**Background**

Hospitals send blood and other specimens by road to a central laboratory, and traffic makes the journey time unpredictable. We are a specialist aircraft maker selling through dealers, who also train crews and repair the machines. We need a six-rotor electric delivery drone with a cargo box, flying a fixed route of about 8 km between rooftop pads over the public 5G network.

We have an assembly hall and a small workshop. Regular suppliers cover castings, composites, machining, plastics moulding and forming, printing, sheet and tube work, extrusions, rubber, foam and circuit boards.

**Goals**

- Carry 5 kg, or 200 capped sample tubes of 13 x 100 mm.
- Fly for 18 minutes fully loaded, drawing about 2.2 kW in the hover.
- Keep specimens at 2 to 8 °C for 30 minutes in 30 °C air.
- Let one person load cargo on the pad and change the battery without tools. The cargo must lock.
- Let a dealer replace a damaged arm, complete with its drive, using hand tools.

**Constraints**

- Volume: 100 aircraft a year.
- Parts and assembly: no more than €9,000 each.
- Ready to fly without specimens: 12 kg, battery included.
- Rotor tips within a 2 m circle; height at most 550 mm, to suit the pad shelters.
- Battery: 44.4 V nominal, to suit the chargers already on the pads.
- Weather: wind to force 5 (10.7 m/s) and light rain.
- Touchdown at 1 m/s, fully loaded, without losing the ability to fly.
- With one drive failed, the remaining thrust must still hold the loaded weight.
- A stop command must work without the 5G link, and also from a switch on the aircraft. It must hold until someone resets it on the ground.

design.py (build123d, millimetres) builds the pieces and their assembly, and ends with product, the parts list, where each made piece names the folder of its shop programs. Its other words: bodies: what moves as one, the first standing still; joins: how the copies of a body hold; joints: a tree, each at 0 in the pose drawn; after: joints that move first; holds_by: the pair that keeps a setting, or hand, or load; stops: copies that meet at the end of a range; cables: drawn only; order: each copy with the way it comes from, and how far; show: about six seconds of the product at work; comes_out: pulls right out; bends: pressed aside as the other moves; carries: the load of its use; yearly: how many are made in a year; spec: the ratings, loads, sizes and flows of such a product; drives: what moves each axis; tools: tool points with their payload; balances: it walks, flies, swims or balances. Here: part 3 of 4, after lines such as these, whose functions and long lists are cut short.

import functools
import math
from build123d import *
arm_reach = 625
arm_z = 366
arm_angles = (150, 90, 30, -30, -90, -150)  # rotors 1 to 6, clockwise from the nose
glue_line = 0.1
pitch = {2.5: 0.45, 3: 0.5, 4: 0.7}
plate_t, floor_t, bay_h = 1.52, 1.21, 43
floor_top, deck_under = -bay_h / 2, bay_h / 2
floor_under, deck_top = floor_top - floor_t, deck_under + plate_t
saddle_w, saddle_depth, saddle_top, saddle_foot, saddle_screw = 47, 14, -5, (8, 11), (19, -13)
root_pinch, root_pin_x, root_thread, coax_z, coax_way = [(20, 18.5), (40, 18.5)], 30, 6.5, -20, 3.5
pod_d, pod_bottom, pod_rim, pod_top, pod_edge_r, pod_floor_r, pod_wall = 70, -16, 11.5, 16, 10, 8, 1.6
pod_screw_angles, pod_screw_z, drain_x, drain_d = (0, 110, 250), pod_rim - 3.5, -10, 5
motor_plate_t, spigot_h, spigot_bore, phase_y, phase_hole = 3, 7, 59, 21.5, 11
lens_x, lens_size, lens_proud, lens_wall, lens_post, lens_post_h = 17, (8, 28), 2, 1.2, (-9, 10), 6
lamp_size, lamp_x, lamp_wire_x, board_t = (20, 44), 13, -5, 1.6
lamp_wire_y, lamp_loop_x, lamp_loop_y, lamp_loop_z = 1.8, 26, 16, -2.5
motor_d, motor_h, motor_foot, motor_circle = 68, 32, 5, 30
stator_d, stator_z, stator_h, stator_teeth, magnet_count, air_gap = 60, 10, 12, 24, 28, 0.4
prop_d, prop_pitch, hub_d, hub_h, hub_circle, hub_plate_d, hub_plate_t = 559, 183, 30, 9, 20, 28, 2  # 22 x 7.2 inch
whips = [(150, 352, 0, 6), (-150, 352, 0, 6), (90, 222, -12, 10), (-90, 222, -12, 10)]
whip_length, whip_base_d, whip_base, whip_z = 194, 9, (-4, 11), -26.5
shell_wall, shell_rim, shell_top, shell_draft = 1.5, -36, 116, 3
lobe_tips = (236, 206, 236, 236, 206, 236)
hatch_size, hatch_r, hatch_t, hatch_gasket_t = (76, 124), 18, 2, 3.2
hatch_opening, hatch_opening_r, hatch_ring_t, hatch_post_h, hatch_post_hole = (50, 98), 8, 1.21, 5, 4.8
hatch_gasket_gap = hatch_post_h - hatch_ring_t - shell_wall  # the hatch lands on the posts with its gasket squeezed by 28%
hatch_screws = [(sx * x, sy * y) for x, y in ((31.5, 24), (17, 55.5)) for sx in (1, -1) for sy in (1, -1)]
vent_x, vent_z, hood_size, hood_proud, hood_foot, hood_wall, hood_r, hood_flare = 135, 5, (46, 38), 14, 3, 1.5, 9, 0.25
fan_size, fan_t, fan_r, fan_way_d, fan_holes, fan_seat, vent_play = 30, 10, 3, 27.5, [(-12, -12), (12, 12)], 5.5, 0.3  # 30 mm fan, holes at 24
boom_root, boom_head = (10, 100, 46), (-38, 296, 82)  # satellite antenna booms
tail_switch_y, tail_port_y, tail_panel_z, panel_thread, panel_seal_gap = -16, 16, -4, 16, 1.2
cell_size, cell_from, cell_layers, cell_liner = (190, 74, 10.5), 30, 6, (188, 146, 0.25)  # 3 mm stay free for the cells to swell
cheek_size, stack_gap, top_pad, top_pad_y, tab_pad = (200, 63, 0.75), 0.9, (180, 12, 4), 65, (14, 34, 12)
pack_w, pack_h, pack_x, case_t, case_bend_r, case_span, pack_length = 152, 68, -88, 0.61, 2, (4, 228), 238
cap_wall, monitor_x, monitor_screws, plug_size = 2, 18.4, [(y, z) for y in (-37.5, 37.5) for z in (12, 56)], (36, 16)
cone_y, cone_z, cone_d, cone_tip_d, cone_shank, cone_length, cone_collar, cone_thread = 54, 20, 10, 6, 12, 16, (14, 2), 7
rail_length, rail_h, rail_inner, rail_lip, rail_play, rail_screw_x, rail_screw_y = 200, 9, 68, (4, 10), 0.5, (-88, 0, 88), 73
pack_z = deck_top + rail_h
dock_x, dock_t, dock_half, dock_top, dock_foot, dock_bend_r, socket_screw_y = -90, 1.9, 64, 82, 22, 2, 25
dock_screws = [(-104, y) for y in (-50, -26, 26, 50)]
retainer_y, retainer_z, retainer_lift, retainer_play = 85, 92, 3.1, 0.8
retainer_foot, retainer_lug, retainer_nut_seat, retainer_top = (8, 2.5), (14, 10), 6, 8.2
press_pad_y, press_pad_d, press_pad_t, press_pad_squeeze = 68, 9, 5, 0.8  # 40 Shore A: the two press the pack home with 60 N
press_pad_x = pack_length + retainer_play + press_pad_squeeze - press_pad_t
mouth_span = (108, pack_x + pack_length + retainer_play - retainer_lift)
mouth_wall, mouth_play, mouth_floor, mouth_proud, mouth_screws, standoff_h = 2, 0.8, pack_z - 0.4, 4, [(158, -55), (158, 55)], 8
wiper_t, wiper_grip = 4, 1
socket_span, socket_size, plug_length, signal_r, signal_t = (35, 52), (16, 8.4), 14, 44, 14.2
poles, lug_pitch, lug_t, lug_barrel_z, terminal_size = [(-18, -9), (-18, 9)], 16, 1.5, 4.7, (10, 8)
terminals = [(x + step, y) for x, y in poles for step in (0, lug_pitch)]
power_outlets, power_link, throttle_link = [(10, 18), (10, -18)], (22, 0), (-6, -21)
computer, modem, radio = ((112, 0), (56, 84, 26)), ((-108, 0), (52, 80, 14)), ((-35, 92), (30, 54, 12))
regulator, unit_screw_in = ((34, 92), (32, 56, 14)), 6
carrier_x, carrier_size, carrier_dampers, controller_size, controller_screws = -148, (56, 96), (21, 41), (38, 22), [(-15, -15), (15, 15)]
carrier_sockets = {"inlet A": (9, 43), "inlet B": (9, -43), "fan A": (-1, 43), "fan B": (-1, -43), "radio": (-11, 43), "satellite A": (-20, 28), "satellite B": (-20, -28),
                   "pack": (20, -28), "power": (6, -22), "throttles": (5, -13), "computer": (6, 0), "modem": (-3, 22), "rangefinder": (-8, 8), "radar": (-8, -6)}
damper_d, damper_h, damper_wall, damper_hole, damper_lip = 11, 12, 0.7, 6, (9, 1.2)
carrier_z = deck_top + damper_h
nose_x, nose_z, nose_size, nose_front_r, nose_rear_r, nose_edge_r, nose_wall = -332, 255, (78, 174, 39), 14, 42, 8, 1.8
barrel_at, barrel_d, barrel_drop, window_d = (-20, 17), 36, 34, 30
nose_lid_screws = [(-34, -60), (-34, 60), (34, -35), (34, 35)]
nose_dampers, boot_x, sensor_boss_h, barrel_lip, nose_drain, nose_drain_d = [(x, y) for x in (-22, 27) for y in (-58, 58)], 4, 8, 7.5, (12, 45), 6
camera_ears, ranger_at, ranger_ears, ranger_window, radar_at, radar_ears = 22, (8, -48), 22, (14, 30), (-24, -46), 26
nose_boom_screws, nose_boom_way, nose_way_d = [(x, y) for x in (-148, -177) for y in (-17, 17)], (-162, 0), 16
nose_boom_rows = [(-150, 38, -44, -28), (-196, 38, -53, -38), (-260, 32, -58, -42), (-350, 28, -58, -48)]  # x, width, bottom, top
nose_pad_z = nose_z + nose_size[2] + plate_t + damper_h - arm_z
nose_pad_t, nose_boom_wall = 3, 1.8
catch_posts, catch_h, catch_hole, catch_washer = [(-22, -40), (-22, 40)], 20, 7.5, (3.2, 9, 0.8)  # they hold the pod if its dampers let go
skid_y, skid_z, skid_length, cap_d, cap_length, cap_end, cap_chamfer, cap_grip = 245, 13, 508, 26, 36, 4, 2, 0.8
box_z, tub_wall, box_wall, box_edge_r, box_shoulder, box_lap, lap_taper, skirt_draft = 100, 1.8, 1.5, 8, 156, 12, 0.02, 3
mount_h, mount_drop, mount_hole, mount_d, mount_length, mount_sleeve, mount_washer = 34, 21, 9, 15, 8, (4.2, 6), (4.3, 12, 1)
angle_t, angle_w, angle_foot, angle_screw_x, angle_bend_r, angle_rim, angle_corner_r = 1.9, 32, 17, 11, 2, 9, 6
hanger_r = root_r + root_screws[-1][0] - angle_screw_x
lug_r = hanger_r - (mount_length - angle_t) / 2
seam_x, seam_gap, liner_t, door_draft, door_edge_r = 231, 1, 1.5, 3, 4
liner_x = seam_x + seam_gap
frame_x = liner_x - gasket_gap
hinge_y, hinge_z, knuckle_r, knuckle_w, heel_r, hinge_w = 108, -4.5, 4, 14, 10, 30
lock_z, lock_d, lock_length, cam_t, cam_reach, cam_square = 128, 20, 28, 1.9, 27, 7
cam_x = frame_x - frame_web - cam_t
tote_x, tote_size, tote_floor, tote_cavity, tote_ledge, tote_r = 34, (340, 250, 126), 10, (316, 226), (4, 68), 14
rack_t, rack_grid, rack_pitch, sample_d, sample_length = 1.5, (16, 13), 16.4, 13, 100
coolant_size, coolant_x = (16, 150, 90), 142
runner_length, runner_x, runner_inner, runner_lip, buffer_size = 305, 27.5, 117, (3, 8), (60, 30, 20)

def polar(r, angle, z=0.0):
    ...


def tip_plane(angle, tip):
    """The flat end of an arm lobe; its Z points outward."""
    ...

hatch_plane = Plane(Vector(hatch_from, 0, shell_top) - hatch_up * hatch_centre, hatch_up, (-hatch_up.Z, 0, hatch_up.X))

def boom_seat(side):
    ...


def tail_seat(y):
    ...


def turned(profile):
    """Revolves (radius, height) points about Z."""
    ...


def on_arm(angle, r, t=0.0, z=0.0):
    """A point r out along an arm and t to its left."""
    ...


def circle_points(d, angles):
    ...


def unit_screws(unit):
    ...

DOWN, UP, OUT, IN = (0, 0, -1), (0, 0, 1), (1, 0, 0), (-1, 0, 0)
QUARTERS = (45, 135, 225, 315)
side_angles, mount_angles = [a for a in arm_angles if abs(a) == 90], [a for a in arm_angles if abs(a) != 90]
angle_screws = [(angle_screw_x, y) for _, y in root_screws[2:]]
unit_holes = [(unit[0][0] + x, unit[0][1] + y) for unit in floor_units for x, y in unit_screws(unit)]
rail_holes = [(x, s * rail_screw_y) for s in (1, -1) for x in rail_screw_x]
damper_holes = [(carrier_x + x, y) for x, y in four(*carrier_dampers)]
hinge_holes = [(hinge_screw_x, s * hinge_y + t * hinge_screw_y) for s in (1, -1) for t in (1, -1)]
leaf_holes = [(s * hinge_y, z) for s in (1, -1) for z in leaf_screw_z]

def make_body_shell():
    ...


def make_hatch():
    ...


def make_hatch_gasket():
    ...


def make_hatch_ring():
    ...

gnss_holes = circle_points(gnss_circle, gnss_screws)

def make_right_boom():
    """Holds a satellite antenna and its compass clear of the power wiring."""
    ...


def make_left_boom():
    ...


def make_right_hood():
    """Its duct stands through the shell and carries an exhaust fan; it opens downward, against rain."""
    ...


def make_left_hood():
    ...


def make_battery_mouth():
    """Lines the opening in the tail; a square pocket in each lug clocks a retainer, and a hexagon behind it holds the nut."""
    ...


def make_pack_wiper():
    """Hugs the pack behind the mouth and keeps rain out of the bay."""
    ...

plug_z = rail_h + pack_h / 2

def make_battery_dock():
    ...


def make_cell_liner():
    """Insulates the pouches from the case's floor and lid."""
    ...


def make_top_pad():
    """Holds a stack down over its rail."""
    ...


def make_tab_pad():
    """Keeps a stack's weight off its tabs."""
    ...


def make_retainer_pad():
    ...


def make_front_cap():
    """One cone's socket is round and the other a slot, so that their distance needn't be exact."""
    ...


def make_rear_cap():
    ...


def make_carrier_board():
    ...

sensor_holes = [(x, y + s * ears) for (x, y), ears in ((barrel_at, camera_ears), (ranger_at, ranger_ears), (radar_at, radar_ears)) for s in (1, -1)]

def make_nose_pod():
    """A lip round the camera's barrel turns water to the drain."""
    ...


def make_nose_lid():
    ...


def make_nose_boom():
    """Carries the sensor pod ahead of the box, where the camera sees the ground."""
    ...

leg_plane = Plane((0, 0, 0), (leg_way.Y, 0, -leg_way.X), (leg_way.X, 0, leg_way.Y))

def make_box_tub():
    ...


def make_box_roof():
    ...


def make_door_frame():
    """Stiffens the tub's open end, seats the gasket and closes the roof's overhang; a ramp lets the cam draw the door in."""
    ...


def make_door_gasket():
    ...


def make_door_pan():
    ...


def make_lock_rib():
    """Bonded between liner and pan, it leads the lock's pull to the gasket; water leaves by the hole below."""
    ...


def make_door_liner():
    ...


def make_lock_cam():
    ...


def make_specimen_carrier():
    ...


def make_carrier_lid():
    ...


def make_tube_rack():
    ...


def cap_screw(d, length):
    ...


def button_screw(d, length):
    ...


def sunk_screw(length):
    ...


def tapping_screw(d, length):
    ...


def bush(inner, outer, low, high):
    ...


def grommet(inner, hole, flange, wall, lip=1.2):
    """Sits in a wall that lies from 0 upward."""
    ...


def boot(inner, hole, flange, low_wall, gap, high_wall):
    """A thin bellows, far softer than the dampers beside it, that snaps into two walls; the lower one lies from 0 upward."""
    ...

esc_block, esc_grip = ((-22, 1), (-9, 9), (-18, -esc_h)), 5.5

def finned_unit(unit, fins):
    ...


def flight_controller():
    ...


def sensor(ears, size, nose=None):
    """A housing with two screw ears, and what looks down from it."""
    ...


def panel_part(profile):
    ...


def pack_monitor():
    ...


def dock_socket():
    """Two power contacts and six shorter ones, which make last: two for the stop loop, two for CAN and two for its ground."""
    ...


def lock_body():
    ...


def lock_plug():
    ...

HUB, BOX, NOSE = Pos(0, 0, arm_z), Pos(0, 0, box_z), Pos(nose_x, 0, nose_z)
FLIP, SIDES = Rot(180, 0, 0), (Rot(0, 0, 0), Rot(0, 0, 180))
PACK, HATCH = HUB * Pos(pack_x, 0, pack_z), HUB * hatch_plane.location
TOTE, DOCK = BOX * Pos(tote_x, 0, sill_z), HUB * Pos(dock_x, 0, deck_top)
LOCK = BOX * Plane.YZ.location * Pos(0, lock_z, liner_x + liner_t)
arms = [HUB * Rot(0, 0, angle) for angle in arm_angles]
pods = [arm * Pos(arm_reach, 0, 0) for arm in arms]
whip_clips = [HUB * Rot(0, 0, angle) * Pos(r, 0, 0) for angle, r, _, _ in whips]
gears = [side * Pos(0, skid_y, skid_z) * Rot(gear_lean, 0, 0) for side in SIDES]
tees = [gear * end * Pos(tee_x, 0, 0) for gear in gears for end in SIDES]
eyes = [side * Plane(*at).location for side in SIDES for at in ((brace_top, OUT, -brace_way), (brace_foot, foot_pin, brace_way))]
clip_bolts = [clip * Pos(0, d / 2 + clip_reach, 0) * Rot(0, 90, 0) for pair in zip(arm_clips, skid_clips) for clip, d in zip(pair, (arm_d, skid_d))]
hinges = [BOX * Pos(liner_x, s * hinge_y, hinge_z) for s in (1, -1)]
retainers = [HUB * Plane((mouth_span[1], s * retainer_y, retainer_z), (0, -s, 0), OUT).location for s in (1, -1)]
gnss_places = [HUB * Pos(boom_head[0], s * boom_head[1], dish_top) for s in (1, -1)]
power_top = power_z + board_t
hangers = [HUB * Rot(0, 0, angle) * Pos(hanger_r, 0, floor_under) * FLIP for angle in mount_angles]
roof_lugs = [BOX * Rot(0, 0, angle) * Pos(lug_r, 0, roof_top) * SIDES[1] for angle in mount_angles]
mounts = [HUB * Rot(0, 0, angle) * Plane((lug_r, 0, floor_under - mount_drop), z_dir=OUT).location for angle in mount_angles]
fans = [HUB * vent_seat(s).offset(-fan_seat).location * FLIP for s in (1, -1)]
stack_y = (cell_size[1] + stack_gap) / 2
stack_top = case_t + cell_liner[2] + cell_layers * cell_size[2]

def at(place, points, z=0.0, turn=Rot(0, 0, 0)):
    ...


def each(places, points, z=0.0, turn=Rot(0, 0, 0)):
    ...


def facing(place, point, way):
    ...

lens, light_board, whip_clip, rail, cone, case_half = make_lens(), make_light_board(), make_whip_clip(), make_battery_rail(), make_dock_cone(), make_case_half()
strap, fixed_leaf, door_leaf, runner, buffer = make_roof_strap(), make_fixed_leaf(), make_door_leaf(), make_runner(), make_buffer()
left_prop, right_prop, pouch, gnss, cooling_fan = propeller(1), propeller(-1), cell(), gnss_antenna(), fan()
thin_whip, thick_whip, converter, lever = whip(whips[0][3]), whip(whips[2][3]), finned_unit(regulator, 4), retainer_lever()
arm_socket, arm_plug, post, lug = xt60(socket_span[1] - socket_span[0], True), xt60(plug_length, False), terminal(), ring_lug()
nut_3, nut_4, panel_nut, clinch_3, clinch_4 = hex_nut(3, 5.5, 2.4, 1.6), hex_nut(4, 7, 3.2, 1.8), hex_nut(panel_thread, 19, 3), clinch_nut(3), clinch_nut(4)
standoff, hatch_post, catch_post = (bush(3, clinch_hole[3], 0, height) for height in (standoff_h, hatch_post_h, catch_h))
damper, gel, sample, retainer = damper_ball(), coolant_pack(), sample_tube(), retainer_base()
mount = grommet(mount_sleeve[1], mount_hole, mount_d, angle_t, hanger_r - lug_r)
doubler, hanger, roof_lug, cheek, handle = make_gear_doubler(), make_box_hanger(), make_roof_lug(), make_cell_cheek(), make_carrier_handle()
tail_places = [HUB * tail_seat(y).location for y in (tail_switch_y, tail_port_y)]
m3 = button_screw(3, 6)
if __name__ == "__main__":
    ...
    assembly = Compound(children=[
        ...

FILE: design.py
        *[arm * Pos(socket_span[0], 0, power_top) * arm_socket for arm in arms],  # Arm socket
        *[arm * Pos(socket_span[1], 0, power_top) * arm_plug for arm in arms],  # Arm plug
        *[p * post for p in at(HUB, terminals, power_top)],  # Battery terminal
        *[p * lug for p in at(HUB, poles, power_top + terminal_size[1])],  # Ring lug
        *[p * cap_screw(4, 8) for p in at(HUB, terminals, power_top + terminal_size[1] + lug_t)],  # Terminal screw
        HUB * Pos(*computer[0], floor_top) * finned_unit(computer, 10),  # Vision computer-1
        HUB * Pos(*modem[0], floor_top) * finned_unit(modem, 0),  # Modem-1
        HUB * Pos(*radio[0], floor_top) * finned_unit(radio, 0),  # Backup radio-1
        *[HUB * side * Pos(*regulator[0], floor_top) * converter for side in SIDES],  # Regulator
        *[p * m3 for p in at(HUB, unit_holes, floor_under, FLIP)],  # Unit screw
        *[p * damper for p in at(HUB, damper_holes, deck_under) + at(NOSE, nose_dampers, nose_size[2])],  # Damper
        HUB * Pos(carrier_x, 0, carrier_z) * make_carrier_board(),  # Carrier board-1
        HUB * Pos(carrier_x, 0, carrier_z + board_t) * flight_controller(),  # Flight controller-1
        *[p * cap_screw(2.5, 6) for p in at(HUB * Pos(carrier_x, 0, 0), controller_screws, carrier_z, FLIP)],  # Flight controller screw
        *[p * cooling_fan for p in fans],  # Fan
        *[p * tapping_screw(2.9, 16) for p in each(fans, fan_holes, fan_t)],  # Fan screw
        *[HUB * side * Pos(0, rail_screw_y, deck_top) * rail for side in SIDES],  # Battery rail
        *[p * tapping_screw(2.9, 9.5) for p in at(HUB, rail_holes, deck_under, FLIP)],  # Rail screw
        DOCK * make_battery_dock(),  # Battery dock-1
        *[p * clinch_3 for p in at(HUB, dock_screws, deck_under, FLIP)],  # Deck plate nut
        *[p * m3 for p in at(HUB, dock_screws, deck_top + dock_t)],  # Dock screw
        DOCK * Pos(-dock_t, 0, plug_z) * dock_socket(),  # Dock socket-1
        *[facing(DOCK, (0, s * socket_screw_y, plug_z), OUT) * m3 for s in (1, -1)],  # Socket screw
        *[facing(DOCK, (0, s * cone_y, rail_h + cone_z), OUT) * cone for s in (1, -1)],  # Dock cone
        *[facing(DOCK, (-dock_t, s * cone_y, rail_h + cone_z), IN) * button_screw(3, 8) for s in (1, -1)],  # Cone screw
        *[PACK * Pos(sum(case_span) / 2, 0, z) * turn * case_half for z, turn in ((0, SIDES[0]), (pack_h, FLIP))],  # Case half
        *[PACK * Pos(cell_from + cell_size[0] / 2, 0, z) * make_cell_liner() for z in (case_t, pack_h - case_t - cell_liner[2])],  # Cell liner
        PACK * make_front_cap(),  # Front cap-1
        PACK * make_rear_cap(),  # Rear cap-1
        PACK * pack_monitor(),  # Pack monitor-1
        *[facing(PACK, (monitor_x + board_t, y, z), OUT) * tapping_screw(2.2, 6.5) for y, z in monitor_screws],  # Monitor screw
        *[PACK * Pos(cell_from, s * stack_y, case_t + cell_liner[2] + (k + 0.5) * cell_size[2]) * pouch for k in range(cell_layers) for s in (1, -1)],  # Cell
        *[PACK * Pos(cell_from + cell_size[0] + 0.5 - cheek_size[0] / 2, k * (pack_w / 2 - case_t - glue_line - cheek_size[2] / 2) + cheek_size[2] / 2, pack_h / 2) * Rot(90, 0, 0) * cheek for k in (1, -1, 0)],  # Cell cheek
        *[PACK * Pos(cell_from + cell_size[0] / 2, s * top_pad_y, stack_top) * make_top_pad() for s in (1, -1)],  # Top pad
        *[PACK * Plane.YZ.offset(monitor_x + board_t).location * Pos(s * stack_y, pack_h / 2) * make_tab_pad() for s in (1, -1)],  # Tab pad
        *[facing(PACK, (press_pad_x, s * press_pad_y, retainer_z - pack_z), OUT) * make_retainer_pad() for s in (1, -1)],  # Retainer pad
        HUB * make_body_shell(),  # Body shell-1
        *[p * tapping_screw(2.9, 9.5) for p in each([HUB * tip_plane(*tip).location for tip in zip(arm_angles, lobe_tips)], [(s * saddle_screw[0], saddle_screw[1]) for s in (1, -1)])],  # Shell screw
        HATCH * Pos(0, 0, -shell_wall - hatch_ring_t) * make_hatch_ring(),  # Hatch ring-1
        *[p * hatch_post for p in at(HATCH, hatch_screws, -shell_wall - hatch_ring_t)],  # Hatch post
        HATCH * make_hatch_gasket(),  # Hatch gasket-1
        HATCH * Pos(0, 0, hatch_gasket_gap) * make_hatch(),  # Hatch-1
        *[p * m3 for p in at(HATCH, hatch_screws, hatch_gasket_gap + hatch_t)],  # Hatch screw
        HUB * make_right_boom(),  # Right boom-1
        HUB * make_left_boom(),  # Left boom-1
        *[p * turn * gnss for p, turn in zip(gnss_places, SIDES)],  # Satellite antenna
        *[p * cap_screw(2.5, 8) for p in each([p * turn for p, turn in zip(gnss_places, SIDES)], gnss_holes, -4, FLIP)],  # Antenna screw
        HUB * make_right_hood(),  # Right hood-1
        HUB * make_left_hood(),  # Left hood-1
        *[p * bush(panel_thread, 20, -0.2, panel_seal_gap) for p in tail_places],  # Panel seal
        tail_places[0] * Pos(0, 0, panel_seal_gap) * panel_part([(10, 2), (6, 2), (6, 6), (11, 7), (11, 10), (7, 13), (0, 13)]),  # Stop switch-1
        tail_places[1] * Pos(0, 0, panel_seal_gap) * panel_part([(10, 7), (9, 8), (0, 8)]),  # Data port-1
        *[p * FLIP * Pos(0, 0, shell_wall) * panel_nut for p in tail_places],  # Panel nut
        HUB * make_battery_mouth(),  # Battery mouth-1
        HUB * Plane.YZ.offset(mouth_span[0] - wiper_t).location * make_pack_wiper(),  # Pack wiper-1
        *[p * standoff for p in at(HUB, mouth_screws, deck_under)],  # Mouth standoff
        *[p * sunk_screw(6) for p in at(HUB, mouth_screws, mouth_floor - 0.04)],  # Mouth screw
        *[p * FLIP * Pos(0, 0, retainer_nut_seat) * nut_3 for p in retainers],  # Retainer nut
        *[p * Pos(0, 0, retainer_top) * button_screw(3, 20) for p in retainers],  # Retainer screw
        *[p * retainer for p in retainers],  # Retainer base
        *[p * lever for p in retainers],  # Retainer lever
        HUB * Pos(*nose_boom_way, floor_under) * grommet(13, nose_way_d, 19, floor_t),  # Nose grommet-1
        HUB * make_nose_boom(),  # Nose boom-1
        *[p * tapping_screw(2.9, 9.5) for p in at(HUB, nose_boom_screws, floor_top)],  # Nose boom screw
        NOSE * make_nose_pod(),  # Nose pod-1
        NOSE * Pos(0, 0, nose_size[2]) * make_nose_lid(),  # Nose lid-1
        *[p * catch_post for p in at(NOSE, catch_posts, nose_size[2])],  # Catch post
        *[p * bush(*catch_washer[:2], 0, catch_washer[2]) for p in at(NOSE, catch_posts, nose_size[2] + catch_h)],  # Catch washer
        *[p * m3 for p in at(NOSE, catch_posts, nose_size[2] + catch_h + catch_washer[2])],  # Catch screw
        NOSE * Pos(boot_x, 0, nose_size[2]) * boot(13.5, nose_way_d, 18.5, plate_t, damper_h, nose_boom_rows[-1][2] + nose_boom_wall - nose_pad_z),  # Nose boot-1
        *[p * tapping_screw(2.9, 9.5) for p in at(NOSE, nose_lid_screws, nose_size[2] + plate_t)],  # Nose lid screw
        NOSE * Pos(*barrel_at, nose_wall - barrel_drop) * turned([(0, 0), (window_d / 2, 0), (window_d / 2, 2), (0, 2)]),  # Camera window-1
        NOSE * Pos(*barrel_at, sensor_boss_h) * sensor(camera_ears, (26, 28, 14), (18, 18, 8.9, 36)),  # Landing camera-1
        NOSE * Pos(*ranger_at, sensor_boss_h) * sensor(ranger_ears, (18, 35, 12), (*ranger_window, 5, sensor_boss_h)),  # Rangefinder-1
        NOSE * Pos(*radar_at, sensor_boss_h) * sensor(radar_ears, (11, 42, 16)),  # Radar-1
        *[p * tapping_screw(2.2, 6.5) for p in at(NOSE, sensor_holes, sensor_boss_h + 2)],  # Sensor screw
        *[p * hanger for p in hangers],  # Box hanger
        *[p * button_screw(3, 8) for p in each(hangers, angle_screws, angle_t)],  # Hanger screw
        *[p * Pos(0, 0, hanger_r - lug_r) * mount for p in mounts],  # Box mount
        *[p * bush(*mount_sleeve, 0, mount_length) for p in mounts],  # Mount sleeve
        *[p * Pos(0, 0, mount_length) * bush(*mount_washer[:2], 0, mount_washer[2]) for p in mounts],  # Mount washer
        *[p * Pos(0, 0, mount_length + mount_washer[2]) * cap_screw(4, 14) for p in mounts],  # Mount screw
        *[p * FLIP * Pos(0, 0, angle_t) * clinch_4 for p in mounts],  # Mount nut
        *[p * roof_lug for p in roof_lugs],  # Roof lug
        *[p * button_screw(3, 8) for p in each(roof_lugs, angle_screws, angle_t)],  # Lug screw
        BOX * make_box_roof(),  # Box roof-1
        *[p * Pos(angle_screw_x, 0, -box_wall - plate_t) * strap for p in roof_lugs],  # Roof strap
        *[p * clinch_3 for p in each(roof_lugs, angle_screws, -box_wall - plate_t, FLIP)],  # Strap nut
        BOX * make_box_tub(),  # Box tub-1

        BOX * make_door_frame(),  # Door frame-1
        BOX * Plane.YZ.offset(frame_x).location * make_door_gasket(),  # Door gasket-1
        *[BOX * Pos(runner_x, 0, tub_wall) * side * Pos(0, runner_inner, 0) * runner for side in SIDES],  # Runner
        BOX * Pos(tote_x - (tote_size[0] + buffer_size[1]) / 2, 0, tub_wall) * Rot(0, 0, 90) * buffer,  # Buffer-1
        *[BOX * Pos(liner_x - buffer_size[1] / 2, s * 70, 66) * Rot(0, 0, 90) * buffer for s in (1, -1)],  # Buffer
        PACK * Plane.YZ.offset(pack_length - cap_wall - buffer_size[2]).location * Pos(0, pack_h / 2) * buffer,  # Buffer-4
        *[p * fixed_leaf for p in hinges],  # Fixed leaf
        *[p * button_screw(3, 12) for p in at(BOX, hinge_holes, tub_wall)],  # Hinge screw
        *[p * nut_3 for p in at(BOX, hinge_holes, hinge_z, FLIP)],  # Hinge nut
        *[facing(p, (0, s * hinge_w / 2, 0), (0, s, 0)) * cap_screw(3, 35) for p, s in zip(hinges, (1, -1))],  # Hinge bolt
        *[facing(p, (0, s * hinge_w / 2, 0), (0, s, 0)) * nut_3 for p, s in zip(hinges, (-1, 1))],  # Hinge bolt nut
        *[p * door_leaf for p in hinges],  # Door leaf
        *[facing(BOX, (liner_x, y, z), IN) * tapping_screw(2.2, 6.5) for y, z in leaf_holes],  # Leaf screw
        BOX * Plane.YZ.offset(liner_x).location * make_door_liner(),  # Door liner-1
        BOX * make_door_pan(),  # Door pan-1
        BOX * make_lock_rib(),  # Lock rib-1
        LOCK * lock_body(),  # Lock body-1
        LOCK * lock_plug(),  # Lock plug-1
        LOCK * FLIP * Pos(0, 0, liner_t) * panel_nut,  # Panel nut-3
        BOX * Plane.YZ.location * Pos(0, lock_z, cam_x) * make_lock_cam(),  # Lock cam-1
        facing(BOX, (cam_x, 0, lock_z), IN) * bush(4.3, 9, 0, 0.8),  # Cam washer-1
        facing(BOX, (cam_x - 0.8, 0, lock_z), IN) * button_screw(4, 6),  # Cam screw-1
        TOTE * make_specimen_carrier(),  # Specimen carrier-1
        TOTE * Pos(0, 0, tote_size[2]) * make_carrier_lid(),  # Carrier lid-1
        *[TOTE * side * Pos(tote_size[0] / 2, 0, tote_size[2]) * handle for side in SIDES],  # Carrier handle
        TOTE * Pos(0, 0, tote_ledge[1]) * make_tube_rack(),  # Tube rack-1
        *[p * gel for p in at(TOTE, [(coolant_x, 0), (-coolant_x, 0)], tote_floor)],  # Coolant pack
        *[p * sample for p in at(TOTE, [(rack_pitch / 2, rack_pitch * (k - rack_grid[1] // 2)) for k in range(rack_grid[1])], tote_floor)],  # Sample tube
    ])


# ================================================================ Product

def copies(name, *numbers):
    """Names of copies: those numbered, or the first so many."""
    return [f"{name}-{k}" for k in (range(1, numbers[0] + 1) if len(numbers) == 1 else range(numbers[0], numbers[1] + 1))]


def share(name, k, n):
    """The n copies that belong to station k."""
    return copies(name, (k - 1) * n + 1, k * n)


def made(name, material, finish, **more):
    return {name: {"folder": name.lower().replace(" ", "_"), "material": material, "finish": finish, **more}}


def bought(name, what, finish=None, grams=None, threads=(), **more):
    given = {"finish": finish, "grams": grams, "threads": list(threads)}
    return {name: {"bought": what, **{key: value for key, value in given.items() if value}, **more}}


def thread(d, start, end, male=False, fine=None):
    return {"male": male, "d": d, "pitch": fine or pitch[d], "from": list(start), "to": list(end)}


def upright(d, points, low, high):
    return [thread(d, (x, y, low), (x, y, high)) for x, y in points]


def put(names, way=None, travel=60, **more):
    names = [names] if isinstance(names, str) else list(names)
    return {"put": names, **({"from": [round(v, 6) for v in Vector(way).normalized()], "travel": travel} if way else {}), **more}


def group(name, way, travel, *steps):
    return [{"group": name, "steps": list(steps)}, put("@" + name, way, travel)]


def toward(place, way):
    """A direction of a placed piece, in the aircraft's frame."""
    return (place * Pos(way)).position - place.position


def wire(d, finish, *points):
    """A cable through corner points taken from the hub, bent round each at a little over three diameters."""
    points = [Vector(p) + Vector(0, 0, arm_z) for p in points]
    ways = [(b - a).normalized() for a, b in zip(points, points[1:])]
    through = [(points[0], ways[0])]
    for corner, before, after in zip(points[1:], ways, ways[1:]):
        back = 3.3 * d * math.tan(math.radians(before.get_angle(after)) / 2)
        through += [(corner - before * back, before), (corner + after * back, after)]
    through.append((points[-1], ways[-1]))
    return {"d": d, "finish": finish + " rubber", "through": [["frame", [round(v, 2) for v in p], [round(v, 3) for v in way]] for p, way in through]}


ALU, SHEET, BLACK, WHITE, ORANGE = "aluminium 6061-T6", "aluminium 5052-H32", "black anodised", "white plastic", "#e8501e plastic"
MOTOR = "brushless outrunner motor 6012, 150 rpm/V, 44.4 V 1 kW, with N38SH magnets and 0.2 mm laminations"
LOCK_UNIT, RETAINER = "keyed cam lock, quarter turn with detent", "quarter-turn retainer with ball detent and square foot"
pieces = {
    **made("Floor plate", "aluminium 7075-T6", "black paint"), **made("Deck plate", "aluminium 7075-T6", "black paint"),
    **made("Bulkhead", SHEET, BLACK), **made("Battery dock", SHEET, BLACK), **made("Case half", SHEET, BLACK), **made("Nose lid", SHEET, BLACK),
    **made("Hatch ring", SHEET, "aluminium"), **made("Roof strap", SHEET, "aluminium"), **made("Lock cam", "stainless steel 304", "stainless steel"),
    **made("Box hanger", SHEET, BLACK), **made("Roof lug", SHEET, BLACK), **made("Gear doubler", "aluminium 7075-T6", "black paint"),
    **{name: row for piece in ("Arm tube", "Leg", "Skid", "Brace") for name, row in made(piece, "aluminium 7075-T6", "black paint").items()},
    **{name: row for piece in ("Root fitting", "Motor pod", "Hub plate", "Leg bracket", "Tee", "Brace eye", "Arm clip", "Skid clip")
       for name, row in made(piece, ALU, BLACK).items()},
    **made("Motor plate", ALU, "aluminium"), **made("Skid cap", "rubber EPDM", "black rubber"),
    **made("Red lens", "PC", "#ff3030 plastic", folder="lens"), **made("Green lens", "PC", "#20e070 plastic", folder="lens"),
    **{name: row for piece in ("Red light board", "Green light board", "Power board", "Carrier board") for name, row in made(piece, "FR4", "green plastic").items()},
    **made("Body shell", "ASA", WHITE), **made("Hatch", "ASA", WHITE), **made("Hatch gasket", "foam", "black foam"),
    **{name: row for piece in ("Arm saddle", "Right boom", "Left boom", "Nose boom") for name, row in made(piece, "PA12", WHITE).items()},
    **made("Right hood", "PA12", "light grey plastic"), **made("Left hood", "PA12", "light grey plastic"), **made("Battery mouth", "PA12", WHITE),
    **{name: row for piece in ("Whip clip", "Front cap", "Rear cap", "Nose pod", "Carrier handle") for name, row in made(piece, "PA12", "#222428 plastic").items()},
    **made("Battery rail", "acetal (POM)", "black plastic"), **made("Dock cone", "acetal (POM)", "black plastic"),
    **{name: row for piece in ("Box tub", "Box roof", "Door pan", "Door liner", "Runner") for name, row in made(piece, "ASA", ORANGE).items()},
    **{name: row for piece in ("Door frame", "Fixed leaf", "Door leaf", "Lock rib") for name, row in made(piece, "PA12", ORANGE).items()},
    **made("Cell liner", "PET", WHITE), **made("Pack wiper", "foam", "black foam"), **made("Door gasket", "foam", "black foam"), **made("Buffer", "foam", "black foam"),
    **made("Cell cheek", "PC V0", "black plastic"), **made("Top pad", "foam", "black foam"), **made("Tab pad", "foam", "black foam"), **made("Retainer pad", "rubber EPDM", "black rubber"),
    **made("Specimen carrier", "foam", "#3a78c8 foam"), **made("Carrier lid", "foam", "#3a78c8 foam"), **made("Tube rack", "PP", WHITE),
    **bought("Motor base", MOTOR, "aluminium", 42, upright(3, circle_points(motor_circle, QUARTERS), 0, motor_foot)),
    **bought("Motor stator", MOTOR, "steel", 66), **bought("Motor winding", MOTOR, "copper", 38),
    **bought("Motor bearing outer", MOTOR, "steel", 2.6), **bought("Motor bearing inner", MOTOR, "steel", 1.2),
    **bought("Motor shaft", MOTOR, "steel", 12), **bought("Motor magnets", MOTOR, "nickel", 24),
    **bought("Motor bell", MOTOR, "aluminium", 18, upright(3, circle_points(hub_circle, QUARTERS), motor_h, motor_h - 6)),
    **bought("Motor flux ring", MOTOR, "zinc steel", 24, material="mild steel S235"),
    **bought("Propeller CCW", "carbon propeller 22 x 7.2, counterclockwise", "#3c4046 plastic", 42),
    **bought("Propeller CW", "carbon propeller 22 x 7.2, clockwise", "#3c4046 plastic", 42),
    **bought("Motor controller", "potted motor controller 12S 44.4 V 40 A, PWM and CAN, with 12 V lamp output and flying leads", "dark grey plastic", 40),
    **bought("Radio antenna", "hinged whip antenna 900 MHz", "grey plastic", 12), **bought("Cellular antenna", "hinged whip antenna 5G", "black plastic", 20),
    **bought("Satellite antenna", "RTK satellite receiver with compass, 5 V 0.5 W", "#d8d4c4 plastic", 50, upright(2.5, gnss_holes, 0, 5.5)),
    **bought("Arm socket", "XT60PW board socket 30 A", "yellow plastic", 4), **bought("Arm plug", "XT60 cable plug 30 A", "yellow plastic", 4),
    **bought("Battery terminal", "M4 board terminal 85 A, WP-THRBU 74650194", "brass", 5, upright(4, [(0, 0)], terminal_size[1], 0.5)), **bought("Ring lug", "two-hole lug 8 AWG, M4 at 16", "copper", 6),
    **bought("Vision computer", "vision computer 12 V 15 W", "dark grey paint", 150, upright(3, unit_screws(computer), 0, 6)),
    **bought("Modem", "5G modem 12 V 6 W", "aluminium", 70, upright(3, unit_screws(modem), 0, 6)),
    **bought("Backup radio", "900 MHz terminator radio with its own standby cell and bistable relay, 12 V 2 W", "blue paint", 38, upright(3, unit_screws(radio), 0, 6)),
    **bought("Regulator", "potted DC-DC converter 60 V to 12 V 5 A", "aluminium", 40, upright(3, unit_screws(regulator), 0, 6)),
    **bought("Flight controller", "flight controller module with three IMUs, two CAN buses and two supply inputs, 5 V 2 W", "orange paint", 35, upright(2.5, controller_screws, 0, 6)),
    **bought("Fan", "fan 30 x 10, 12 V 1 W", "black plastic", 8),
    **bought("Landing camera", "landing camera 5 V 1 W", "black plastic", 30), **bought("Rangefinder", "laser rangefinder 5 V 0.6 W", "black plastic", 12),
    **bought("Radar", "obstacle radar 77 GHz, 5 V 2 W", "dark grey plastic", 25), **bought("Camera window", "glass disc 30 x 2", "clear", 3.5, material="glass"),
    **bought("Stop switch", "latching stop switch 16 mm, IP67", "red plastic", 14, [thread(panel_thread, (0, 0, 0), (0, 0, -11), True, 1)]),
    **bought("Data port", "USB-C panel socket 16 mm with cap, IP67", "black plastic", 10, [thread(panel_thread, (0, 0, 0), (0, 0, -11), True, 1)]),
    **bought("Phase grommet", "grommet 8 x 11", "black rubber", 0.4, material="rubber EPDM"), **bought("Nose grommet", "grommet 13 x 16", "black rubber", 0.5, material="rubber EPDM"),
    **bought("Root grommet", "grommet 18 x 21", "black rubber", 0.7, material="rubber EPDM"), **bought("Pod bush", "flanged cable bush 18 x 21", "black rubber", 0.7, material="rubber EPDM"),
    **bought("Nose boot", "thin-walled bellows grommet for two 16 mm holes, 0.2 N/mm", "black rubber", 2, material="rubber EPDM"),
    **{name: row for piece, length, grams in (("Centre trim", 102, 0.5), ("Arm trim", 134, 0.6), ("Side trim", 110, 0.5))
       for name, row in bought(piece, f"grommet strip for 1.9 sheet, {length} long", "black rubber", grams, material="rubber EPDM").items()},
    **bought("Panel seal", "sealing washer 16 x 20", "black rubber", 0.2, material="rubber EPDM"),
    **bought("Panel nut", "panel nut M16 x 1", "nickel", 2.5, [thread(panel_thread, (0, 0, 0), (0, 0, 3), False, 1)]),
    **bought("Cell", "lithium polymer pouch cell 3.7 V 18 Ah", "aluminium", 335),
    **bought("Pack monitor", "12S battery protection board 150 A with latching main switch, 4.7 ohm precharge, fuse, thermistor and blind-mate plug of 2 + 6 contacts", "green plastic", 85),
    **bought("Dock socket", "blind-mate battery socket, 2 contacts of 150 A and 6 for signals, in an insert that floats 0.5", "black plastic", 32, [thread(3, (0, s * socket_screw_y, 0), (-5, s * socket_screw_y, 0)) for s in (1, -1)]),
    **bought("Retainer base", RETAINER, "stainless steel", 4), **bought("Retainer lever", RETAINER, "red paint", 4),
    **bought("Lock body", LOCK_UNIT, "chrome", 28, [thread(panel_thread, (0, 0, 0), (0, 0, -6), True, 1)]),
    **bought("Lock plug", LOCK_UNIT, "chrome", 18, upright(4, [(0, 0)], cam_x - liner_x - liner_t, cam_x - liner_x - liner_t + 8)),
    **bought("Damper", "hollow silicone damper ball 11 x 12, 30 Shore A, 0.5 N/mm, for 6 mm holes", "light blue rubber", 0.6, material="silicone"),
    **bought("Box mount", "isolating grommet 6 x 9, 15 across and 8 long", "black rubber", 1.2, material="rubber EPDM"), **bought("Mount sleeve", "spacer 4.2 x 6 x 8", "aluminium", 0.3),
    **bought("Mount washer", "large washer M4, ISO 7093", "stainless steel", 0.8), **bought("Catch washer", "large washer M3, ISO 7093", "stainless steel", 0.4),
    **bought("Coolant pack", "gel coolant pack 150 x 90 x 16", "light blue plastic", 200, prop=True),
    **bought("Sample tube", "capped sample tube 13 x 100", "#b05070 plastic", 12, prop=True),
    **{name: {"bought": size} for size, names in {
        "ISO7380 M3x4": ["Pod pin screw"], "ISO7380 M3x8": ["Cone screw", "Hanger screw", "Lug screw"], "ISO7380 M3x12": ["Hinge screw"], "ISO7380 M3x20": ["Retainer screw"],
        "ISO7380 M3x6": ["Floor screw", "Deck screw", "Root pin screw", "Pod screw", "Board screw", "Unit screw", "Catch screw", "Dock screw", "Socket screw", "Hatch screw", "Skid pin screw"],
        "ISO7380 M4x6": ["Cam screw"], "ISO7089 M4": ["Cam washer"], "ISO10642 M3x10": ["Doubler screw"], "ISO10642 M3x6": ["Mouth screw"], "ISO10642 M3x8": ["Motor screw"],
        "ISO4762 M2.5x6": ["Flight controller screw"], "ISO4762 M2.5x8": ["Controller screw", "Antenna screw"],
        "ISO4762 M3x10": ["Pod pinch screw", "Tee screw"], "ISO4762 M3x14": ["Whip screw"], "ISO4762 M3x16": ["Propeller screw"],
        "ISO4762 M4x8": ["Terminal screw"], "ISO4762 M4x14": ["Bracket screw", "Mount screw"], "ISO4762 M4x12": ["Root pinch screw"], "ISO4762 M4x20": ["Bracket pinch screw", "Brace bolt"],
        "TAPPING 2.2x6.5": ["Lamp screw", "Monitor screw", "Sensor screw", "Leaf screw"],
        "TAPPING 2.9x9.5": ["Saddle screw", "Shell screw", "Rail screw", "Nose boom screw", "Nose lid screw"], "TAPPING 2.9x16": ["Fan screw"],
        "ISO10511 M3": ["Whip nut", "Hinge nut", "Hinge bolt nut", "Retainer nut"], "ISO10511 M4": ["Brace nut"], "CLINCH M3": ["Floor nut", "Deck nut", "Deck plate nut", "Strap nut"], "CLINCH M4": ["Mount nut"],
        "STANDOFF M3x8": ["Board standoff", "Mouth standoff"], "STANDOFF M3x5": ["Hatch post"], "STANDOFF M3x20": ["Catch post"], "ISO4762 M3x35": ["Hinge bolt"]}.items() for name in names},
}

SIX = range(1, 7)
colour = dict(zip(SIX, ("Red {}-1", "Green {}-1", "Green {}-2", "Green {}-3", "Green {}-4", "Red {}-2")))
prop_name = {k: f"Propeller {'CCW' if k % 2 else 'CW'}-{(k + 1) // 2}" for k in SIX}
whip_arm = {n: arm_angles.index(row[0]) + 1 for n, row in enumerate(whips, 1)}
whip_name = dict(enumerate(copies("Radio antenna", 2) + copies("Cellular antenna", 2), 1))
outward = {k: polar(1, angle) for k, angle in zip(SIX, arm_angles)}
stators = {k: [f"Motor base-{k}", f"Motor stator-{k}", f"Motor winding-{k}", *share("Motor bearing outer", k, 2)] for k in SIX}
bells = {k: [f"Motor bell-{k}", f"Motor flux ring-{k}", f"Motor shaft-{k}", f"Motor magnets-{k}", *share("Motor bearing inner", k, 2)] for k in SIX}
samples = copies("Sample tube", rack_grid[1])

# Every screw in a metal thread that has no nylon-insert nut takes medium thread locker
# The lug and hatch screws pass through ASA, which liquid locker cracks: they have a dry nylon patch instead
# Clinch nuts and standoffs in the 7075 plates are the hardened kind
joins = [
    *[[nut, f"Bulkhead-{s}", "press"] for s in (1, 2) for nut in share("Floor nut", s, 4) + share("Deck nut", s, 4)],
    *[pair for n in range(1, 5) for pair in ([f"Mount nut-{n}", f"Roof lug-{n}", "press"], *[[nut, f"Roof strap-{n}", "press"] for nut in share("Strap nut", n, 2)])],
    *[[name, "Floor plate-1", "press"] for name in copies("Board standoff", 6)],
    *[[name, "Deck plate-1", "press"] for name in copies("Deck plate nut", 4) + copies("Mouth standoff", 2)],
    *[[name, "Nose lid-1", "press"] for name in copies("Catch post", 2)], *[[name, "Hatch ring-1", "press"] for name in copies("Hatch post", 8)],
    *[[f"Pod bush-{k}", f"Motor pod-{k}", "press"] for k in SIX],
    *[[f"{clamp}-{k}", f"Arm tube-{k}", "clamp"] for k in SIX for clamp in ("Root fitting", "Motor pod")],
    *[[colour[k].format("lens"), f"Motor pod-{k}", "glue"] for k in SIX],
    *[[f"Whip clip-{n}", held, "clamp"] for n, k in whip_arm.items() for held in (f"Arm tube-{k}", whip_name[n])],
    *[pair for n in range(1, 5) for pair in ([f"Tee-{n}", f"Leg-{n}", "clamp"], [f"Leg bracket-{(n + 1) // 2}", f"Leg-{n}", "clamp"],
                                             [f"Skid cap-{n}", f"Skid-{(n + 1) // 2}", "press"], [f"Brace eye-{n}", f"Brace-{(n + 1) // 2}", "glue"])],
    *[pair for s, k in ((1, 2), (2, 5)) for pair in ([f"Arm clip-{s}", f"Arm tube-{k}", "clamp"], [f"Skid clip-{s}", f"Skid-{s}", "clamp"])],
    *[[name, "Power board-1", "solder"] for name in copies("Arm socket", 6) + copies("Battery terminal", 4)],
    *[[f"Arm plug-{k}", f"Arm socket-{k}", "press"] for k in SIX],  # plugged in and held by its sprung contacts
    *[[cap, half, "glue"] for cap in ("Front cap-1", "Rear cap-1", *copies("Cell cheek", 2)) for half in copies("Case half", 2)],
    *[[f"Cell-{n}", f"Cell-{n - 2}" if n > 2 else "Cell liner-1", "glue"] for n in range(1, 13)],  # double-sided tape
    *[[f"Cell liner-{n}", f"Case half-{n}", "glue"] for n in (1, 2)],
    *[pair for n in (1, 2) for pair in (["Cell cheek-3", f"Cell-{n + 4}", "glue"], [f"Top pad-{n}", f"Cell-{n + 10}", "glue"], [f"Tab pad-{n}", "Pack monitor-1", "glue"])],
    *[[name, "Rear cap-1", "glue"] for name in ("Buffer-4", *copies("Retainer pad", 2))],
    *[[name, "Pack monitor-1", "solder"] for name in copies("Cell", 12)],  # by their tabs; the pouches stand 10 mm off the board
    *[[name + "-1", "Body shell-1", "glue"] for name in ("Hatch ring", "Right boom", "Left boom", "Right hood", "Left hood", "Battery mouth")],
    *[[name, "Specimen carrier-1", "glue"] for name in copies("Carrier handle", 2)],
    ["Pack wiper-1", "Battery mouth-1", "glue"], ["Camera window-1", "Nose pod-1", "glue"],
    *[[name, "Box tub-1", "glue"] for name in ("Box roof-1", "Door frame-1", "Runner-1", "Runner-2", "Buffer-1")],
    ["Door gasket-1", "Door frame-1", "glue"], ["Door frame-1", "Box roof-1", "glue"],
    *[[name, "Door liner-1", "glue"] for name in ("Door pan-1", "Lock rib-1", "Buffer-2", "Buffer-3")], ["Lock rib-1", "Door pan-1", "glue"],
    *[[name, "Specimen carrier-1", "press"] for name in ("Tube rack-1", "Carrier lid-1")],  # the foam grips both, and a hand lifts them out
]


def gear_steps(s):
    gear, along, up = gears[s - 1], toward(gears[s - 1], OUT), toward(gears[s - 1], UP)
    leg_ways = {n: toward(tees[n - 1], leg_plane.z_dir) for n in (2 * s - 1, 2 * s)}
    rear, front = leg_ways
    return group(f"gear {s}", -up, 120,
                 put(f"Leg bracket-{s}"),
                 *[step for n, way in leg_ways.items() for step in (put(f"Leg-{n}", -way), put(f"Tee-{n}", -way))],
                 put(f"Bracket pinch screw-{s}", toward(gear, (0, 1, 0))),
                 {"put": [f"Skid clip-{s}"], "from": [0, 0, -1], "travel": 40},
                 put(f"Skid-{s}", along, skid_length),
                 *[put([f"Skid pin screw-{n}", *share("Tee screw", n, 2)], toward(tees[n - 1], (0, 1, 0))) for n in leg_ways],
                 put(f"Skid cap-{rear}", along), put(f"Skid cap-{front}", -along))


def drive_steps(k):
    return [
        {"group": f"drive {k}", "steps": [
            put(f"Motor plate-{k}"), put(f"Phase grommet-{k}", UP, 10), put(stators[k] + bells[k], UP), put(share("Motor screw", k, 4), DOWN, 20),
            put(f"Motor controller-{k}", DOWN), put(share("Controller screw", k, 3), DOWN, 30)]},
        *group(f"pod {k}", outward[k], 70,
               put(f"Motor pod-{k}"), put(f"Pod bush-{k}", -outward[k], 60), put(colour[k].format("lens"), UP), put(colour[k].format("light board"), UP), put(share("Lamp screw", k, 2), UP, 30)),
        put([f"Pod pin screw-{k}", *share("Pod pinch screw", k, 2)], UP, 30),
        # The controller's leads, with their plugs on, are drawn through bush and arm into the hub as the drive goes down
        put(f"@drive {k}", UP), *[put(name, toward(pods[k - 1], polar(1, a)), 15) for name, a in zip(share("Pod screw", k, 3), pod_screw_angles)]]


def brace_steps(s, k):
    way, bolts = toward(eyes[2 * s - 1], UP), (2 * s - 1, 2 * s)
    return [*group(f"brace {s}", OUT, 60, put(f"Brace-{s}"), put(f"Brace eye-{bolts[0]}", way, 30), put(f"Brace eye-{bolts[1]}", -way, 30)),
            put(f"Arm clip-{s}", outward[k], 160),
            *[put(f"Brace {part}-{n}", toward(clip_bolts[n - 1], to), 25) for n in bolts for part, to in (("bolt", UP), ("nut", DOWN))]]


def whip_steps(n):
    left = toward(whip_clips[n - 1], (0, 1, 0))
    return [put(f"Whip clip-{n}", outward[whip_arm[n]], 400), put(whip_name[n], outward[whip_arm[n]], 30), put(f"Whip screw-{n}", left, 20), put(f"Whip nut-{n}", -left, 15)]


def flat(lists):
    return [step for steps in lists for step in steps]


mount_ways = {n: polar(1, angle) for n, angle in enumerate(mount_angles, 1)}
order = [
    put("Floor plate-1"), put(copies("Board standoff", 6), DOWN, 15), put(copies("Root fitting", 6), UP), *[put(f"Root grommet-{k}", -outward[k], 8) for k in SIX],
    *flat(group(f"bulkhead {s}", UP, 60, put(f"Bulkhead-{s}"), put(share("Floor nut", s, 4), UP, 5), put(share("Deck nut", s, 4), DOWN, 5),
                put([f"Centre trim-{s}", *share("Arm trim", s, 2), *share("Side trim", s, 2)], way, 8)) for s, way in ((1, OUT), (2, IN))),
    *flat(group(f"hanger {n}", DOWN, 20, put(f"Box hanger-{n}"), put(f"Box mount-{n}", way, 10), put(f"Mount sleeve-{n}", way, 10)) for n, way in mount_ways.items()),
    put(copies("Gear doubler", 2), DOWN, 20), put(copies("Floor screw", 16) + copies("Hanger screw", 8) + copies("Doubler screw", 8), DOWN, 15),
    put(copies("Arm saddle", 6), UP), put(copies("Saddle screw", 12), DOWN, 15),
    put(["Vision computer-1", "Modem-1", "Backup radio-1", *copies("Regulator", 2)], UP), put(copies("Unit screw", 10), DOWN, 15),
    *group("power", UP, 60, put("Power board-1"), put(copies("Arm socket", 6) + copies("Battery terminal", 4), UP, 20)),
    put(copies("Board screw", 6), UP, 20), put(copies("Ring lug", 2), UP, 20), put(copies("Terminal screw", 4), UP, 20),
    put("Nose grommet-1", UP, 10), put("Nose boom-1", DOWN), put(copies("Nose boom screw", 4), UP, 20),
    *flat(gear_steps(s) for s in (1, 2)), put(copies("Bracket screw", 4), UP, 50),
    *[put(f"Arm tube-{k}", outward[k], 130) for k in SIX], put(copies("Root pin screw", 6) + copies("Root pinch screw", 12), UP, 30),
    *flat(whip_steps(n) for n in whip_arm), *brace_steps(1, 2), *brace_steps(2, 5), *flat(drive_steps(k) for k in SIX),
    *[{"put": [f"Arm plug-{k}"], "path": [[round(v, 3) for v in move] for move in (outward[k] * 8, (0, 0, 18), outward[k] * -40, (0, 0, 60))]} for k in SIX],
    {"group": "dock", "steps": [put("Battery dock-1"), put("Dock socket-1", IN, 30), put(copies("Socket screw", 2) + copies("Dock cone", 2), OUT, 20), put(copies("Cone screw", 2), IN, 20)]},
    {"group": "autopilot", "steps": [put("Carrier board-1"), put("Flight controller-1", UP, 20), put(copies("Flight controller screw", 2), DOWN, 15)]},
    *group("deck", UP, 60,
           put("Deck plate-1"), put(copies("Deck plate nut", 4) + copies("Mouth standoff", 2), DOWN, 15), put(copies("Battery rail", 2) + copies("Damper", 4), UP, 30),
           put(copies("Rail screw", 6), DOWN, 15)),
    put(copies("Deck screw", 32), UP, 20), put("@dock", UP), put(copies("Dock screw", 4), UP, 70), put("@autopilot", UP),
    *group("nose", DOWN, 40,
           put("Nose pod-1"), put("Camera window-1", UP, 80), put(["Landing camera-1", "Rangefinder-1", "Radar-1"], UP, 80), put(copies("Sensor screw", 6), UP, 40),
           *group("nose lid", UP, 20, put("Nose lid-1"), put(copies("Catch post", 2), DOWN, 25), put(["Nose boot-1", *copies("Damper", 5, 8)], UP, 10)),
           put(copies("Nose lid screw", 4), UP, 20)),
    put(copies("Catch washer", 2), UP, 15), put(copies("Catch screw", 2), UP, 15),
    *group("shell", UP, 160,
           put("Body shell-1"), *group("hatch ring", -hatch_plane.z_dir, 20, put("Hatch ring-1"), put(copies("Hatch post", 8), -hatch_plane.z_dir, 10)),
           *group("mouth", OUT, 120, put("Battery mouth-1"), put(copies("Retainer nut", 2), IN, 15)), put("Pack wiper-1", IN, 10),
           *[step for s, name in ((1, "Right"), (-1, "Left")) for step in (put(f"{name} boom-1", boom_seat(s).z_dir, 30), put(f"{name} hood-1", (0, s, 0), 30))],
           *[put(names, (0, -s, 0), 25) for n, s in ((1, 1), (2, -1)) for names in (f"Fan-{n}", share("Fan screw", n, 2))],
           put(copies("Satellite antenna", 2), UP, 30), put(copies("Antenna screw", 6), DOWN, 30),
           *[step for n, name, y in ((1, "Stop switch-1", tail_switch_y), (2, "Data port-1", tail_port_y))
             for step in (put(f"Panel seal-{n}", tail_seat(y).z_dir, 10), put(name, tail_seat(y).z_dir, 30), put(f"Panel nut-{n}", -tail_seat(y).z_dir, 30))]),
    *[put(share("Shell screw", k, 2), tip_plane(arm_angles[k - 1], 0).z_dir, 12) for k in SIX], put(copies("Mouth screw", 2), UP, 20),
    *[put(names, hatch_plane.z_dir, 20) for names in ("Hatch gasket-1", "Hatch-1", copies("Hatch screw", 8))],
    *[{"group": f"lug {n}", "steps": [put(f"Roof lug-{n}"), put(f"Mount nut-{n}", -way, 8)]} for n, way in mount_ways.items()],
    *[{"group": f"strap {n}", "steps": [put(f"Roof strap-{n}"), put(share("Strap nut", n, 2), DOWN, 8)]} for n in mount_ways],
    # The lugs are bedded in sealant
    {"group": "roof", "steps": [put("Box roof-1"), *[put(f"@{name} {n}", way, 60) for n in mount_ways for name, way in (("strap", DOWN), ("lug", UP))], put(copies("Lug screw", 8), UP, 20)]},
    {"group": "door", "steps": [
        put("Door liner-1"), put(copies("Door leaf", 2), OUT, 20), put(copies("Leaf screw", 4) + copies("Buffer", 2, 3), IN, 20),
        put(["Lock body-1", "Lock plug-1"], OUT, 20), put("Panel nut-3", IN, 20), put("Lock rib-1", OUT, 40), put("Door pan-1", OUT, 40),
        put("Lock cam-1", IN, 30), put("Cam washer-1", IN, 30), put("Cam screw-1", IN, 30), put(copies("Fixed leaf", 2), IN, 20),
        *[step for n, s in ((1, 1), (2, -1)) for step in (put(f"Hinge bolt-{n}", (0, s, 0), 40), put(f"Hinge bolt nut-{n}", (0, -s, 0), 15))]]},
    {"group": "carrier", "steps": [put("Specimen carrier-1"), put(copies("Carrier handle", 2), UP, 40), put("Tube rack-1", UP, 70), put(copies("Coolant pack", 2) + samples, UP, 130), put("Carrier lid-1", UP, 20)]},
    *group("box", DOWN, 320,
           put("Box tub-1"), put(["Door frame-1", "Buffer-1", *copies("Runner", 2)], UP, 180), put("Door gasket-1", OUT, 20),
           put(copies("Hinge screw", 4), UP, 20), put("@roof", UP, 40)),
    *[put(f"Mount {part}-{n}", way, 20) for n, way in mount_ways.items() for part in ("washer", "screw")],
    put("@carrier", OUT, 400), {"put": ["@door"], "path": [[0, 0, -10.5], [60, 0, 0]]}, put(copies("Hinge nut", 4), DOWN, 20),
    {"group": "front cap", "steps": [put("Front cap-1"), put("Pack monitor-1", OUT, 30), put(copies("Monitor screw", 4), OUT, 20)]},
    *group("battery", OUT, 320,
           put("Case half-1"), put(["Cell liner-1", *copies("Cell cheek", 2)], UP, 70), put("@front cap", IN, 40), *[put(share("Cell", k, 2), UP, 80) for k in SIX],
           put(["Cell cheek-3", *copies("Tab pad", 2), *copies("Top pad", 2)], UP, 70), put("Cell liner-2", UP, 20),
           *group("rear cap", OUT, 30, put("Rear cap-1"), put("Buffer-4", IN, 30), put(copies("Retainer pad", 2), OUT, 10)), put("Case half-2", UP, 50)),
    *[put([f"Retainer base-{s}", f"Retainer lever-{s}"], OUT, 20) for s in (1, 2)], put(copies("Retainer screw", 2), OUT, 25),
    put(list(prop_name.values()), UP, 20), put(copies("Hub plate", 6), UP, 20), put(copies("Propeller screw", 24), UP, 25),
]

# Supply: twelve cells, 44.4 V, 50 A in the loaded hover and 132 A at most, through the pack's fuse and main switch, the dock and two 8 AWG leads to two 85 A terminals a pole.
# Switching on: the pack's contacts are dead until the dock's shorter signal contacts meet; it then charges the controllers' capacitors through a resistor before its main switch closes.
# Drives: 44.4 V, 22 A at most each, by an XT60 and two 14 AWG wires in the arm to its controller, and three phase leads on to the motor. No brakes, no encoders.
# 12 V A, 5 A: from the first regulator, through a diode, only to the flight controller's own 5 V converter; B backs it through a second diode and a very fast 0.5 A fuse.
# 12 V B, 5 A: from the second regulator, with a fuse to each branch: computer 2 A, modem 1 A, radio 0.5 A, fans 0.5 A, lamps 0.75 A (by the arms' signal cables).
# 5 V A, 2 A: the flight controller's first input and, by a fuse, the right satellite antenna.
# 5 V B, 2 A, from 12 V B: its second input and, by fuses, the left antenna and the nose's rangefinder and radar. No one short takes both. The camera hangs on the computer.
# Throttles: a PWM line of its own to each motor controller, over the power board; CAN 1 serves only these, for telemetry and as their fallback.
# Signals: CAN 2 to pack, left antenna and nose sensors, both buses at 250 kbit/s; serial lines to right antenna, computer, modem and radio; USB from computer to modem; four coaxial leads to the whips.
# Stop: the tail switch and the radio's relay lie in series in a loop that enters the pack by two of the dock's signal contacts; either latches the main switch off and cuts all drives.
# The relay is bistable and the radio has its own cell, so a stop holds with the 12 V gone, until it is reset on the ground.
# A resistor bridges each contact, so the pack tells a stop from a broken wire, which bars the start on the ground and calls a landing in flight.
# Cooling: air enters by the floor's slots and the rim, passes modem, regulators and computer, and the two fans blow it out under the hoods. It brings spray, so all boards are varnished.
plug_mid, pod_in = power_top + socket_size[1] / 2, arm_reach + esc_block[0][0]
lug_z, board_top = power_top + terminal_size[1] + lug_barrel_z, carrier_z + board_t
nose_floor, fan_y = nose_z - arm_z + sensor_boss_h, fans[0].position.Y - fan_t / 2


def from_above(socket, level):
    return [(carrier_x + carrier_sockets[socket][0], carrier_sockets[socket][1], z) for z in (level, board_top)]


def from_below(socket, level):
    return [(carrier_x + carrier_sockets[socket][0], carrier_sockets[socket][1], z) for z in (level, carrier_z)]


def tail_loop(y):
    """Slack to lift the shell and pull the plug."""
    side = math.copysign(44, y)
    return [(168, y, -5), (157, y, -5), (157, side, -5), (178, side, -5), (178, side, 15)]


def down_to_whip(angle, r):
    end = r + whip_base[0]
    return [on_arm(angle, end - back, 0, z) for back, z in ((9, coax_z), (2.5, whip_z), (0, whip_z))]


def arm_run(t):
    """Waves in the tube: 40 mm of slack, with which a drive lifts out of its pod."""
    return [(124, t, -2), (200, t, -2), *[(225 + 26 * k, t, -7 * (-1) ** k) for k in range(1, 12)], (537, t, -2), (pod_in, t, -2)]


def lamp_run(side):
    """A loop over the light board, with which the drive lifts clear of its pod while the lamp stays wired."""
    x, y, wide = lamp_x + lamp_wire_x, side * lamp_wire_y, side * lamp_loop_y
    return [(esc_block[0][1], y, 0), (lamp_loop_x, y, 0), (lamp_loop_x, wide, 0), (x, wide, lamp_loop_z), (x, y, lamp_loop_z), (x, y, pod_bottom + pod_wall + lens_post_h + board_t)]


def nose_run(y, *tail):
    return [(nose_boom_way[0] + y, y, -12), (nose_boom_way[0] + y, y, -40), (-196, y, -45.5), (-260, y, -50), (nose_x + 2, y, -52.5), *tail]


cables = [
    *[wire(3.4, finish, *[on_arm(a, *p) for p in ((socket_span[1] + plug_length, t, plug_mid), (92, t, plug_mid), *arm_run(t))])
      for a in arm_angles for t, finish in ((3.6, "red"), (-3.6, "black"))],
    *[wire(3, "grey", *[on_arm(a, *p) for p in ((signal_r + 1.5, signal_t, power_top + 1.5), (60, signal_t, power_top + 1.5), (88, 0, -2), *arm_run(0)[1:])]) for a in arm_angles],
    *[wire(3.4, finish, *[on_arm(a, arm_reach + x, y, z) for x, y, z in ((u, phase_y + v, pod_rim + motor_plate_t + stator_z - 2.5), (u, phase_y + v, level), (u - 3, esc_block[1][1], level))])
      for a in arm_angles for (u, v), level, finish in zip(circle_points(4, (90, 210, 330)), (-4.5, -0.9, -0.9), ("red", "yellow", "blue"))],
    *[wire(1.2, finish, *[on_arm(a, arm_reach + x, y, z) for x, y, z in lamp_run(s)]) for a in arm_angles for s, finish in ((-1, "red"), (1, "black"))],
    *[wire(6.5, finish, (-101, y, deck_top + plug_z - 12), (-101, y, lug_z), (x - 20, y, lug_z)) for (x, y), finish in zip(poles, ("black", "red"))],
    *[wire(3, "red", (*outlet, power_top), (*outlet, 8), (s * 34, s * 70, 8), (s * 34, s * 70, floor_top + regulator[1][2])) for s, outlet in zip((1, -1), power_outlets)],
    wire(3, "red", (34, 114, floor_top + regulator[1][2]), (34, 114, 12), (-30, 112, 12), (-30, 112, 50), (-100, 96, 50), *from_above("inlet A", 50)),
    wire(3, "red", (-34, -114, floor_top + regulator[1][2]), (-34, -114, 50), (-100, -96, 50), *from_above("inlet B", 50)),
    wire(3, "grey", (*power_link, power_top), (*power_link, 3), (-20, -30, 3), (-72, -30, 6), *from_below("power", 9)),
    wire(3, "grey", (*throttle_link, power_top), (*throttle_link, -1), (-40, -35, -1), (-78, -35, 1), *from_below("throttles", 4)),
    wire(3, "black", (computer[0][0] - 28, 30, -3), (40, 30, -3), (-20, 30, 6), (-96, 30, 6), (-96, 30, floor_top + modem[1][2])),
    wire(3, "grey", (computer[0][0] - 28, 0, 0), (60, 0, 0), (30, 0, 9), *from_below("computer", 9)),
    wire(3, "grey", (-126, 22, floor_top + modem[1][2]), (-126, 22, 8), *from_below("modem", 8)),
    wire(2.5, "grey", (-40, 100, floor_top + radio[1][2]), (-40, 100, 46), (-110, 100, 46), *from_above("radio", 46)),
    wire(2.5, "yellow", *tail_loop(tail_switch_y), (150, -26, 13), (100, 6, 13), (72, 6, 9), (20, 6, 14), (-35, 72, 14), (-35, 72, floor_top + radio[1][2])),
    wire(2.5, "yellow", (-30, 96, floor_top + radio[1][2]), (-30, 96, 66), (-100, 92, 66), (-102, 40, 66), (-102, plug_size[0] / 2, deck_top + plug_z)),
    wire(2.5, "grey", (-102, -plug_size[0] / 2, deck_top + plug_z), (-102, -40, deck_top + plug_z), *from_above("pack", 58)),
    wire(3, "black", *tail_loop(tail_port_y), (151, 30, 15), (151, 30, -10), (computer[0][0] + computer[1][0] / 2, 30, -10)),
    *[wire(1.2, finish, *[Vector(p) + Vector(aside, aside, 0) for p in ((vent_x - 8, s * fan_y, vent_z + fan_size / 2), (vent_x - 8, s * fan_y, 28), (90, s * 110, 30), (-10, s * 92, 29), (-100, s * 88, 32), *from_above(name, 45))])
      for s, name in ((1, "fan A"), (-1, "fan B")) for aside, finish in ((-0.6, "red"), (0.6, "black"))],
    wire(2.5, "black", (computer[0][0] - 28, -8, -2), (60, -8, -2), (30, -8, 8), (-50, 0, 8), (-120, 0, 4), (nose_boom_way[0], 0, 4), *nose_run(0)[1:], (nose_x + 2, 0, -78), (nose_x + barrel_at[0], 12, -78), (nose_x + barrel_at[0], 12, nose_floor + 14)),
    *[wire(1.4, finish, *[Vector(p) + Vector(aside, aside, 0) for p in (
        *from_below("rangefinder", 0)[::-1], *nose_run(3.5, (nose_x + 2, 3.5, -82), (nose_x + ranger_at[0], -40, -82), (nose_x + ranger_at[0], -40, nose_floor + 12)))])
      for aside, finish in ((-0.7, "red"), (0.7, "black"))],
    wire(3, "grey", *from_below("radar", 0)[::-1], *nose_run(-3.5, (nose_x + 2, -3.5, -78), (nose_x + radar_at[0], -36, -78), (nose_x + radar_at[0], -36, nose_floor + 16))),
    *[wire(1.8, "grey", (modem[0][0] - 10, s * 40, -14), (modem[0][0] - 10, s * 50, -14), (-92, s * 70, -12), (-84, s * 86, -6), (-60, s * 84, -6), (-14, s * 60, 2), (0, s * 100, coax_z), *down_to_whip(s * 90, whips[2][1])) for s in (1, -1)],
    *[wire(1.8, "grey", (radio[0][0] - 15, 84 + 4 * s, -12), (-60, 84 + 4 * s, -6), (-84, 84 + 4 * s, -6), (-84, s * 50, -6), on_arm(s * 150, 118, 0, coax_z), *down_to_whip(s * 150, whips[0][1])) for s in (1, -1)],
    *[wire(2.5, "black", (boom_head[0], s * (boom_head[1] - 6), boom_head[2]), (boom_head[0] + 8, s * (boom_head[1] - 40), boom_head[2] - 4), boom_seat(s).origin + boom_seat(s).z_dir * 9,
           boom_seat(s).origin - boom_seat(s).z_dir * 12, (-60, s * 102, 52), (-120, s * 88, 52), *from_above(name, 48)) for s, name in ((1, "satellite A"), (-1, "satellite B"))],
]

peak_rpm = 5700  # 60 N a rotor at 1.4 N m and 22 A; the loaded hover asks 31 N, 4100 rpm and 0.71 N m
spin = lambda turns: {f"rotor {k}": 360 * turns for k in SIX}
product = {
    "name": "Six-rotor medical delivery drone",
    "yearly": 100,
    "pieces": pieces,
